We build machines that place components on circuit boards, and our customers use up pickup nozzles as wear parts.
We need a vacuum pick and place nozzle for IC packages, inductors and capacitors of 5 to 15 mm.

1. Volume 5,000 a year, at a works cost of 15 euros or less.
2. It fits our nozzle holder 7: shank 7.0 h7, 7 mm long, then a 10 mm shoulder against the holder's face. Sprung 2 mm balls reach 0.5 mm into a groove of 5.5 mm root diameter, 1.5 to 3.7 mm from the shank's end. It pulls out straight at 3 to 15 N. The spindle's air bore is 2.5 mm.
3. It fits our changer: a 16 mm disc, 1.4 mm thick, starting 5 mm beyond the holder's face, then a 12 mm hub, 5 mm high, with two flats 10.2 mm apart. These must stay on under 45 N.
4. Rim 21 to 27 mm beyond the holder's face.
5. It seals on a flat 4.5 mm across with 0.2 mm pick error, and holds with at least 0.4 N at 60 kPa of vacuum. Vacuum may reach 90 kPa.
6. The tip gives way by at least 2 mm, presses with at most 1.5 N, and comes back with the vacuum on.
7. Free play at the rim: at most 0.03 mm off centre and 0.5° of turn, either way.
8. Air passage at least 1.7 mm clear; leak with the rim covered at most 0.3 l/min.
9. It survives 100 N pushed onto the tip and a 30 N sideways knock at the rim.
10. Mass 9 g or less.
11. 15 to 40 °C, flux fumes, no oil; weekly ultrasonic wash at 60 °C. Static drains to the holder. The camera looking up at the component sees no bright metal.
12. Two million picks. Other rim sizes will follow on the same base.

We have CNC lathes and mills, grinding, honing, spark erosion, presses and a measuring room. Regular suppliers do castings, sheet metal, plastics, rubber, ceramics, springs, heat treatment and coatings.

# The design

Heights are in mm from the shank's end, with the tip upwards. In use the nozzle hangs tip down.

**What the brief fixes**

1. **Rim.** Holding 0.4 N at 0.06 N/mm² needs 6.7 mm², a bore of at least 2.9 mm. The 4.5 mm flat, less 0.2 mm of error each way, allows 4.1 mm outside. I choose 3.2 bore and 3.8 outside. Hold: π/4 × 3.2² × 0.06 = 0.48 N.
2. **Spring force.** Vacuum on the covered nozzle draws the 3.194 mm stem inwards: π/4 × 3.194² × 0.09 = 0.72 N at the deepest. The spring must start above that and end below 1.5 N.

**Letting the tip give way without losing vacuum**

3. **Sliding stem.** A rigid nozzle would put the head's whole overtravel into the component. A rubber bellows would yield, but it twists too easily to hold 0.5°. So a tubular stem slides in the body and carries the air.
4. **Seal by fit.** A rubber ring would drag, and the spring has only about 0.2 N to spare over the deepest vacuum. Instead the stem runs in a honed 3.2 mm bore, ground to suit that bore's measured size with 0.006 to 0.011 mm of play, dry.
5. **Guide length.** The bore runs from 4.5 to 22.7. At the loosest fit the rim stands 0.0055 + 8.4 × 0.011/17.8 = 0.011 mm off centre, and as much with the stem fully in. A 9 mm guide would give 0.016 mm and leave less for wear.
6. **Spring outside.** Inside the stem it would choke the air. It sits between a seat on the body and the tip's collar, around a 4.3 mm sleeve. With 0.32 mm wire, 5.08 mm mean diameter and six active turns, the rate is 70,000 × 0.32⁴/(8 × 5.08³ × 6) = 0.117 N/mm. From 17 mm free to 9.2 fitted gives 0.91 N; 2.5 mm more gives 1.20 N. A spring twice as stiff with the same preload would reach 1.49 N and leave no tolerance.

**One pin to key and retain, a ledge for crashes**

7. **Pin from one side.** A 1.19 mm pin right across the 2 mm passage would leave two gaps of 0.4 mm. Mine enters one wall only. Its nose reaches 0.1 mm into the passage and leaves 1.9 mm clear. It runs in a 1.2 mm slot, turns the stem, and stops it at full extension. The nose is ground to suit its own slot, with 0.010 to 0.014 mm of play. Stems and pins of fixed size would have up to 0.019 and 0.028 mm, and let the rim turn (0.0095 + 0.014)/1.48 = 0.9° where 0.5° is allowed.
8. **Ledge.** After 2.5 mm the stem's foot lands on a ledge round the vacuum port, with 0.3 mm of slot still free, so a crash never reaches the pin. The contact ring is 2.98 outside and 2.5 inside, 2.0 mm²: 100 N gives 50 MPa.

**A hard rim on a thin tube**

9. **Separate tip.** The rim needs hardness, while a thin slotted tube would move in a quench. So the tip is 440C at 56 HRC, pressed into a stem of 17-4PH that is aged before machining. Other rim sizes then need only another tip.
10. **Joint.** The spigot is 2.515 mm in a 2.5 mm socket, 0.005 to 0.015 mm tight over the tolerances. Above the guide the stem is relieved to 3.15 mm, so the swollen joint can enter the bore.

**Holding on in the changer**

11. **Plastic flange.** The disc and hub fill about 0.6 cm³. In steel that is 4.7 g and the nozzle passes 11 g. Aluminium would meet the mass, but every piece would need turning and milling. The price decides for moulded acetal at 0.8 g.
12. **Knurl and barb.** A straight knurl stops the flange turning. Friction on plastic may relax, so a barb in the hub's bore snaps under the spring seat and takes the pull. At the least overlap, 5.85 under 5.982 mm, 45 N gives 37 MPa.

**Letting go of the holder**

13. **Rounded bead.** The groove's edge nearest the shank's end has a 0.3 mm radius. A 2 mm ball reaching 0.5 mm in bears on that round, where the surface lies at arccos(0.8/1.3) = 52° to the axis, and can ride out. The flank next to it is steeper, at 62°.

**Making 5,000 a year**

- Body: 303 bar, turned from both ends; pin hole drilled and reamed; guide honed; tumbled, passivated and the guide measured. An undercut of 3.4 × 2.5 mm above the ledge lets reamer and hone run out.
- Flange: moulded in two halves that part at the disc's underside and meet in the bore at the barb's upper face, so the barb needs no slide. Outer walls have 1° draft.
- Stem: drawn tube, socket reamed, slot milled, ground true to the socket and to suit its guide, coated with 2 microns of chromium nitride for dry running, slot measured.
- Tip: turned, hardened, spigot ground, rim lapped, blackened.
- Stop pin: 440C, turned, hardened, head and nose ground together, the nose to suit its slot, blackened.
- Spring: bought in hard-drawn 304, ends closed but unground.

**Assembly**

1. Wash the metal pieces, each body with its own stem and pin; check bores and slot for burrs.
2. Press the flange down to the shoulder, one flat in line with the pin hole, until the barb snaps in.
3. Press the tip into the stem up to its shoulder.
4. Drop the spring over the sleeve and pass the stem through it into the body, slot towards the hole.
5. Find the slot with a loose setting pin, clamp the tip half in, and swap in the stop pin. The punch's collar lands on the body's shoulder and sets the head 1.5 mm deep.
6. Test stroke, return, turn, length, run-out, leak and resistance.

**Check against the brief**

1. Cost: not costed; this is due before release. The moulded flange, the unground spring and a guide without bush or seal serve it. Measuring guides and slots, and grinding stems and pins to suit, add to it.
2. Holder: sizes met; the pull of 3 to 15 N is to be tested. In a holder whose balls reach the groove's root they bear on the 62° flank and would lock at a friction near 0.25.
3. Changer: sizes met, save that the draft narrows the flats to about 10.1 mm towards the top, which the buyer has yet to confirm; 45 N puts 37 MPa on the barb. The knurl strains the hub by 0.3%, and by 1.1% at the tightest limits, which may thin the barb's overlap. Passed on in full, the 1.1% would mean 74 MPa, above acetal's yield of about 65, so the barb must reach further in; then the 45 N and creep are to be tested.
4. Rim: met, 24 mm beyond the holder's face.
5. Sealing and hold: met. 3.8 + 0.4 + 0.02 = 4.22 mm on the 4.5 mm flat; 0.48 N.
6. Give: met, 2.5 mm. Force: 0.91 to 1.20 N nominal, not yet shown with friction and the spring's load tolerance, which must still be set. Return: to be tested, since 0.72 N of vacuum pull leaves 0.19 N for friction and that tolerance, and 0.006 mm of play leaves little room for dirt.
7. Play: met when new. Sideways 0.011 mm. With stems ground to suit their guides and pins their slots, the two plays add up to 0.011 + 0.014 = 0.025 mm at most, and the turn to 0.0125/1.48 = 0.48° either way, or 0.49° at 40 °C, where the guide outgrows the stem by 0.0004 mm.
8. Passage: met, 1.9 mm. Leak: to be tested; I estimate under 0.01 l/min through the guide.
9. Push: met, 50 MPa at the ledge, the highest mean stress that it adds in the path, against 303's yield of at least 190. Knock: to be tested, for the pressed joint's grip. The stem's weakest section, where the socket is empty, sees 30 × 7.5/1.85 = 122 MPa. A knock tangent to the rim puts 30 × 1.9/1.24 = 46 N on the pin's nose, which bends at about 150 MPa. The press fit itself may stress the thin neck to an estimated 735 MPa, so the stem must be aged to a condition such as H1025, which yields at about 1,000.
10. Mass: met, 7.6 g.
11. Heat: met, 15 to 40 °C shifts the guide's play by under 0.001 mm. No oil: met, the stem runs dry. Flux fumes, washing and static drain: to be tested; plain acetal insulates, so the flange needs a dissipative grade. Glare: met along the axis, since the black 6.5 mm collar hides the spring and its 6 mm seat; at a slant it is to be tested.
12. Life: to be tested; the soft 303 guide is the doubt, and at the loosest fit the turn has only 0.01 to 0.02° left for wear, so the plays of guide and slot must be made tighter. Other rims: met by the separate tip. The pin is pressed in for good, so a worn nozzle is replaced whole.

design.py (build123d, millimetres) builds the pieces and their assembly, and ends with product, the parts list, where each made piece names the folder of its shop programs. Its other words: bodies: what moves as one, the first standing still; joins: how the copies of a body hold; joints: a tree, each at 0 in the pose drawn; stops: copies that meet at the end of a range; springs: their two ends; order: each copy with the way it comes from, and how far; show: about six seconds of the product at work; stands: false if it is held, hung or bolted down; mounted: what a wall, door or bench holds; part_of: the larger machine; yearly: how many are made in a year; spec: the ratings, loads, sizes and flows of such a product; tolerances: datums, sizes and fits that matter, by piece.

FILE: design.py
"""Spring-loaded SMT vacuum nozzle with a 3.8 mm steel tip, standing tip up."""
from math import radians, tan

from build123d import *


# Fits, on diameter and after coating
PLAY = 0.006  # stem ground to suit its honed guide, bearing and gap seal; 0.011 at the most
SLOT_PLAY = 0.01  # pin's nose, ground to suit its slot; 0.014 at the most
TIP_PRESS = 0.015  # in the stem; 0.005 at the least
PIN_PRESS = 0.012  # in the softer body; 0.002 at the least
KNURL_BITE = 0.02  # knurl's mean diameter in the flange, so that only the crests cut in

EDGE = 0.1  # broken edges
LEAD, LEAD_ANGLE = 0.3, 20  # lead-in of each fit
LEAD_DROP = LEAD * tan(radians(LEAD_ANGLE))

LENGTH = 31  # shank's end to rim, extended
STROKE = 2.5
PASSAGE_D = 2  # through the stem

# Body; shank, groove and shoulder are a nozzle 7, for a nozzle holder 7 with sprung balls
SHANK_D, SHANK_L = 7, 7
SHANK_LEAD = 0.9
GROOVE_D, GROOVE_FROM, GROOVE_TO = 5.5, 1.5, 3.7
GROOVE_FLANK, GROOVE_R = 0.4, 0.6
BEAD_R = 0.3  # the balls ride out over this edge
SHOULDER_D, SHOULDER_TOP = 10, 12
KNURL_TOP = 15.5  # straight knurl under the flange, against turning
KNURL_DEPTH = 0.1  # teeth rise and sink this far; drawn plain at the mean diameter
CATCH_D, CATCH_FROM, CATCH_W = 5.6, 16.3, 1.5  # groove for the flange's barb
CATCH_TO = CATCH_FROM + CATCH_W
SEAT_D, SEAT_TOP = 6, 18.5
SLEEVE_D, SLEEVE_TOP = 4.3, 22.7
ROOT_R = 0.2
GUIDE_D = 3.2
PORT_D, LEDGE_Z = 2.5, 2  # the ledge round the vacuum port stops the stem, so that a crash spares the pin
RUNOUT_D, RUNOUT_L = 3.4, 2.5  # undercut above the ledge, where reamer and hone run out
GUIDE_END = LEDGE_Z + RUNOUT_L
PIN_Z, PIN_HOLE_D, PIN_MOUTH_D = 9.3, 2.2, 2.6  # the hole runs straight into the guide

# Flange; the disc rests on the changer's pocket and the flats key it
DISC_D, DISC_T, DISC_R = 16, 1.4, 0.3
HUB_D, FLANGE_H, HUB_R = 12, 6.4, 1.5
HUB_FLATS, FLAT_R = 10.2, 2
FLANGE_BORE = 6.2
KNURL_D = FLANGE_BORE + KNURL_BITE
BARB_D, BARB_LAND, BARB_RAMP = 5.8, 0.5, 0.6  # snaps under the spring seat, against the changer's pull
BARB_SPARE = 0.1  # lets it snap in before the flange meets the shoulder
BARB_TOP = CATCH_TO - BARB_SPARE - SHOULDER_TOP
DRAFT = 1

# Tip
CUP_D, CUP_BORE, CUP_H, CUP_DEPTH = 3.8, 3.2, 2.3, 1.7
COLLAR_D, COLLAR_T = 6.5, 1
THROAT_D = 1.9  # 2 would leave the spigot's wall under 0.3
PILOT_D, PILOT_H = 4.4, 0.5  # centres the spring
SOCKET_D, SOCKET_DEPTH = 2.5, 3.7  # in the stem
SPIGOT_D, SPIGOT_L = SOCKET_D + TIP_PRESS, 3.2
COLLAR_TOP = PILOT_H + COLLAR_T
TIP_H = COLLAR_TOP + CUP_H
TIP_Z = LENGTH - TIP_H

# Stem
STEM_D = GUIDE_D - PLAY
STEM_Z = LEDGE_Z + STROKE
STEM_L = TIP_Z - STEM_Z
NECK_D, NECK_L = 3.15, 4  # clears the guide where the tip's spigot swells it
SLOT_W = 1.2  # through one wall; keys the stem and keeps it in
SLOT_SPARE = 0.3  # beyond the pin at full stroke
NOSE_D = SLOT_W - SLOT_PLAY
SLOT_L = NOSE_D + STROKE + SLOT_SPARE
SLOT_MID = PIN_Z + (STROKE + SLOT_SPARE) / 2 - STEM_Z

# Stop pin; its head plugs the radial hole for good: the nozzle is a wear part, washed and replaced whole
HEAD_D, HEAD_L = PIN_HOLE_D + PIN_PRESS, 1.7
PIN_SUNK = 1.5  # set by the punch, whose collar lands on the shoulder
PIN_FACE = SHOULDER_D / 2 - PIN_SUNK - HEAD_L
NOSE_L = 0.9  # leaves the passage as wide as the throat

# Spring; its preload outweighs the vacuum's pull on the stem
SPRING_D, ACTIVE_COILS = 5.4, 6
WIRE_D = 0.32  # 0.3 is too fine to coil at this diameter
SPRING_FREE = 17
SPRING_FITTED = TIP_Z + PILOT_H - SEAT_TOP


def corners(sketch, *points):
    """The vertices of a half section that lie at the given (radius, height) points."""
    return [sketch.vertices().sort_by_distance((*point, 0))[0] for point in points]


def make_body():
    bore, shank, groove, shoulder = GUIDE_D / 2, SHANK_D / 2, GROOVE_D / 2, SHOULDER_D / 2
    knurl, catch, seat, sleeve = KNURL_D / 2, CATCH_D / 2, SEAT_D / 2, SLEEVE_D / 2
    port, runout = PORT_D / 2, RUNOUT_D / 2
    groove_roots = (groove, GROOVE_FROM + GROOVE_FLANK), (groove, GROOVE_TO - GROOVE_FLANK)
    shoulder_edges = (shoulder, SHANK_L), (shoulder, SHOULDER_TOP)
    sleeve_edges = (sleeve, SLEEVE_TOP), (bore, SLEEVE_TOP)
    with BuildPart() as body:
        with BuildSketch(Plane.XZ) as half:
            Polygon((port, 0), (shank - SHANK_LEAD, 0), (shank, SHANK_LEAD),
                    (shank, GROOVE_FROM), *groove_roots, (shank, GROOVE_TO),
                    (shank, SHANK_L), *shoulder_edges,
                    (knurl, SHOULDER_TOP), (knurl, KNURL_TOP), (seat, KNURL_TOP + LEAD),
                    (seat, CATCH_FROM), (catch, CATCH_FROM), (catch, CATCH_TO), (seat, CATCH_TO),
                    (seat, SEAT_TOP), (sleeve, SEAT_TOP), *sleeve_edges,
                    (bore, GUIDE_END), (runout, GUIDE_END), (runout, LEDGE_Z), (port, LEDGE_Z), align=None)
            fillet(corners(half, *groove_roots), GROOVE_R)
            fillet(corners(half, (shank, GROOVE_FROM)), BEAD_R)
            fillet(corners(half, (shank, SHANK_L), (knurl, SHOULDER_TOP), (sleeve, SEAT_TOP)), ROOT_R)
            chamfer(corners(half, (port, 0), *shoulder_edges, (seat, SEAT_TOP), *sleeve_edges), EDGE)
        revolve(axis=Axis.Z)
        with Locations(Plane.XZ.offset(shoulder)), Locations((0, PIN_Z)):
            CounterSinkHole(PIN_HOLE_D / 2, PIN_MOUTH_D / 2, shoulder, counter_sink_angle=90)
    return body.part


def make_flange():
    bore, barb, land = FLANGE_BORE / 2, BARB_D / 2, BARB_TOP - BARB_LAND
    with BuildPart() as flange:
        Cone(DISC_D / 2, DISC_D / 2 - DISC_T * tan(radians(DRAFT)), DISC_T, align=None)
        fillet(flange.edges().sort_by(Axis.Z)[-1], DISC_R)
        with BuildSketch(Plane.XY.offset(DISC_T)) as hub:
            Circle(HUB_D / 2)
            Rectangle(DISC_D, HUB_FLATS, mode=Mode.INTERSECT)
            fillet(hub.edges().filter_by(GeomType.LINE).vertices(), FLAT_R)
        extrude(amount=FLANGE_H - DISC_T, taper=DRAFT)
        fillet(flange.edges().group_by(Axis.Z)[-1], HUB_R)
        with BuildSketch(Plane.XZ):  # the mouth's chamfer starts on the knurl and clears its root
            Polygon((0, 0), (bore + LEAD, 0), (bore, LEAD), (bore, land - BARB_RAMP), (barb, land),
                    (barb, BARB_TOP), (bore, BARB_TOP), (bore, FLANGE_H), (0, FLANGE_H), align=None)
        revolve(axis=Axis.Z, mode=Mode.SUBTRACT)
        disc_top = flange.faces().filter_by(Plane.XY).sort_by(Axis.Z)[1]
        fillet(disc_top.inner_wires()[0].edges(), DISC_R)
    return flange.part


def make_stem():
    passage, socket, neck, stem = PASSAGE_D / 2, SOCKET_D / 2, NECK_D / 2, STEM_D / 2
    floor, step = STEM_L - SOCKET_DEPTH, STEM_L - NECK_L
    with BuildPart() as tube:
        with BuildSketch(Plane.XZ) as half:
            Polygon((passage, 0), (stem - LEAD_DROP, 0), (stem, LEAD), (stem, step - EDGE), (neck, step),
                    (neck, STEM_L), (socket, STEM_L), (socket, floor), (passage, floor), align=None)
            chamfer(corners(half, (passage, 0), (socket, STEM_L)), EDGE)
        revolve(axis=Axis.Z)
        with BuildSketch(Plane.XZ), Locations((0, SLOT_MID)):
            SlotOverall(SLOT_L, SLOT_W, rotation=90)
        extrude(amount=STEM_D, mode=Mode.SUBTRACT)
    return tube.part


def make_tip():
    throat, spigot, pilot, collar = THROAT_D / 2, SPIGOT_D / 2, PILOT_D / 2, COLLAR_D / 2
    cup, mouth, floor = CUP_D / 2, CUP_BORE / 2, TIP_H - CUP_DEPTH
    collar_edges = (collar, PILOT_H), (collar, COLLAR_TOP)
    with BuildPart() as tip:
        with BuildSketch(Plane.XZ) as half:
            Polygon((throat, -SPIGOT_L), (spigot - LEAD_DROP, -SPIGOT_L), (spigot, LEAD - SPIGOT_L),
                    (spigot, 0), (pilot, 0), (pilot, PILOT_H), *collar_edges, (cup, COLLAR_TOP),
                    (cup, TIP_H), (mouth, TIP_H), (mouth, floor), (throat, floor), align=None)
            fillet(corners(half, (cup, COLLAR_TOP), (pilot, PILOT_H)), ROOT_R)
            chamfer(corners(half, *collar_edges), EDGE)
        revolve(axis=Axis.Z)
    return tip.part


def make_stop_pin():
    head, nose = HEAD_D / 2, NOSE_D / 2
    with BuildPart() as pin:
        with BuildSketch(Plane.XZ) as half:
            Polygon((0, -HEAD_L), (head, -HEAD_L), (head, -LEAD), (head - LEAD_DROP, 0),
                    (nose, 0), (nose, NOSE_L), (0, NOSE_L), align=None)
            chamfer(corners(half, (nose, NOSE_L)), EDGE)
        revolve(axis=Axis.Z)
    return pin.part


def make_spring():
    with BuildPart() as spring:
        with BuildSketch():
            Circle(SPRING_D / 2)
            Circle(SPRING_D / 2 - WIRE_D, mode=Mode.SUBTRACT)
        extrude(amount=SPRING_FITTED)
    return spring.part


if __name__ == "__main__":
    assembly = Compound(children=[
        Location((0, 0, 0)) * make_body(),  # Body-1
        Location((0, 0, SHOULDER_TOP)) * make_flange(),  # Flange-1
        Location((0, 0, SEAT_TOP), (0, 0, 90)) * make_spring(),  # Spring-1
        Location((0, 0, STEM_Z)) * make_stem(),  # Stem-1
        Location((0, 0, TIP_Z)) * make_tip(),  # Tip-1
        Location((0, -PIN_FACE, PIN_Z), (-90, 0, 0)) * make_stop_pin(),  # Stop pin-1
    ])

UP, DOWN = [0, 0, 1], [0, 0, -1]
product = {
    "name": "SMT pick and place nozzle",
    "yearly": 5000,
    "part_of": "SMT placement machine",
    "stands": False,
    "mounted": ["Body-1"],  # hangs tip down in the holder's balls, which let go at 3 to 15 N
    "pieces": {
        "Body": {"folder": "body", "material": "stainless steel 303", "finish": "stainless steel"},
        "Flange": {"folder": "flange", "material": "acetal (POM)", "finish": "#0a8a3c plastic"},
        "Spring": {"folder": "spring", "material": "stainless steel 304", "finish": "stainless steel"},
        # The stem's bright face is 2 microns of chromium nitride
        "Stem": {"folder": "stem", "material": "stainless steel 17-4PH", "finish": "stainless steel"},
        "Tip": {"folder": "tip", "material": "stainless steel 440C", "finish": "blackened steel"},
        "Stop pin": {"folder": "stop_pin", "material": "stainless steel 440C", "finish": "blackened steel"},
    },
    "bodies": {"base": ["Body-1", "Flange-1", "Stop pin-1"], "slider": ["Stem-1", "Tip-1"]},
    "joins": [["Flange-1", "Body-1", "press"], ["Stop pin-1", "Body-1", "press"], ["Tip-1", "Stem-1", "press"]],
    "joints": [{"name": "cushion", "type": "slide", "on": "base", "moves": "slider",
                "at": [0, 0, SLEEVE_TOP], "axis": DOWN, "range": [0, STROKE]}],
    "stops": [{"joint": "cushion", "at": 0, "between": ["Stem-1", "Stop pin-1"]},
              {"joint": "cushion", "at": STROKE, "between": ["Stem-1", "Body-1"]}],
    "springs": [{"copy": "Spring-1", "from": ["base", [0, 0, SEAT_TOP]],
                 "to": ["slider", [0, 0, SEAT_TOP + SPRING_FITTED]]}],
    "order": [
        {"put": ["Body-1"]},
        {"put": ["Flange-1"], "from": UP, "travel": 15},  # a flat in line with the pin hole
        {"put": ["Spring-1"], "from": UP, "travel": 10},
        {"group": "slider", "steps": [{"put": ["Stem-1"]}, {"put": ["Tip-1"], "from": UP, "travel": 8}]},
        {"put": ["@slider"], "from": UP, "travel": 25},
        # A loose setting pin finds the slot through the hole; a fixture then clamps the slider half in
        {"put": ["Stop pin-1"], "from": [0, -1, 0], "travel": 10},
    ],
    "show": [
        {"move": {"cushion": STROKE / 2}, "seconds": 1.2}, {"move": {"cushion": 0}, "seconds": 1.2},
        {"move": {"cushion": STROKE}, "seconds": 1.8}, {"move": {"cushion": 0}, "seconds": 1.8},
    ],
    "tolerances": {
        "Body": {"general": "ISO 2768-fH",
                 "datums": [[(SHANK_D + SHOULDER_D) / 4, 0, SHANK_L], [SHANK_D / 2, 0, SHANK_L - 1]],
                 "features": [{"at": [SHANK_D / 2, 0, SHANK_L - 1], "size": "h7", "ra": 0.8},
                              {"at": [GUIDE_D / 2, 0, SEAT_TOP], "size": "H6", "position": 0.02, "ra": 0.4},
                              {"at": [KNURL_D / 2, 0, KNURL_TOP - 1], "size": "h8"},  # before knurling
                              {"at": [SEAT_D / 2, 0, (CATCH_TO + SEAT_TOP) / 2], "size": "h8"},
                              {"at": [(CATCH_D + SEAT_D) / 4, 0, CATCH_TO], "place": 0.02},
                              {"at": [(KNURL_D + SHOULDER_D) / 4, 0, SHOULDER_TOP], "place": 0.02},
                              {"at": [PIN_HOLE_D / 2, -PIN_FACE - 1, PIN_Z], "size": "H6", "position": 0.02}]},
        "Flange": {"datums": [[SHOULDER_D / 2, 0, 0], [FLANGE_BORE / 2, 0, FLANGE_H / 2]],
                   "features": [{"at": [FLANGE_BORE / 2, 0, FLANGE_H / 2], "size": [-0.05, 0.05]},
                                {"at": [BARB_D / 2, 0, BARB_TOP - BARB_LAND / 2], "size": [-0.05, 0.05]},
                                {"at": [(BARB_D + FLANGE_BORE) / 4, 0, BARB_TOP], "place": 0.05}]},
        "Stem": {"general": "ISO 2768-fH",  # sizes hold after coating
                 "datums": [[NECK_D / 2 - EDGE, 0, STEM_L], [STEM_D / 2, 0, STEM_L / 2]],
                 # for a guide of just GUIDE_D; ground larger by as much as its own guide is
                 "features": [{"at": [STEM_D / 2, 0, STEM_L / 2], "size": "h5", "ra": 0.2},
                              {"at": [NECK_D / 2, 0, STEM_L - 1], "size": "h8"},
                              {"at": [SOCKET_D / 2, 0, STEM_L - 1], "size": "H6", "position": 0.01},
                              # the slot's width, at its stop end and along both flanks
                              {"at": [0, -(PASSAGE_D + STEM_D) / 4, SLOT_MID - SLOT_L / 2], "size": "H8",
                               "position": 0.02, "ra": 0.8}]},
        "Stop pin": {"general": "ISO 2768-fH",
                     "datums": [[0, 0, -HEAD_L], [HEAD_D / 2, 0, -1]],
                     "features": [{"at": [HEAD_D / 2, 0, -1], "size": "h5"},
                                  # for a slot of just SLOT_W; ground larger by as much as its own slot is
                                  {"at": [NOSE_D / 2, 0, NOSE_L / 2], "size": "h5", "position": 0.01, "ra": 0.4}]},
        "Tip": {"general": "ISO 2768-fH",
                "datums": [[(SPIGOT_D + PILOT_D) / 4, 0, 0], [SPIGOT_D / 2, 0, -1]],
                "features": [{"at": [CUP_BORE / 2, 0, TIP_H - 1], "size": [-0.02, 0.02], "position": 0.02},
                             {"at": [SPIGOT_D / 2, 0, -1], "size": "h5"},
                             {"at": [(CUP_BORE + CUP_D) / 4, 0, TIP_H], "place": 0.02, "ra": 0.4}]},
    },
    "spec": {
        "size": [DISC_D, DISC_D, LENGTH], "grams": 7.6,
        "mates": [["Body-1", "nozzle 7"]],
        "vacuum": ["Body-1", "Stem-1", "Tip-1", "Stop pin-1"], "mbar": 400,  # absolute, at work; 100 at the deepest
        "range_c": [15, 40], "celsius": [15, 60],  # at work, and with the cleaning bath
        "flows": [{"of": "air", "bar": -0.6, "in": [0, 0, LENGTH - 0.5], "out": [0, 0, 0.5], "bore": THROAT_D}],
        "loads": [{"on": "Tip-1", "newtons": 100, "way": DOWN},  # a thumb or a crash, onto the ledge
                  {"on": "Tip-1", "newtons": 30, "way": [1, 0, 0]},  # a knock from the side
                  {"on": "Flange-1", "newtons": 15, "way": UP}],  # pull out of the holder
    },
}
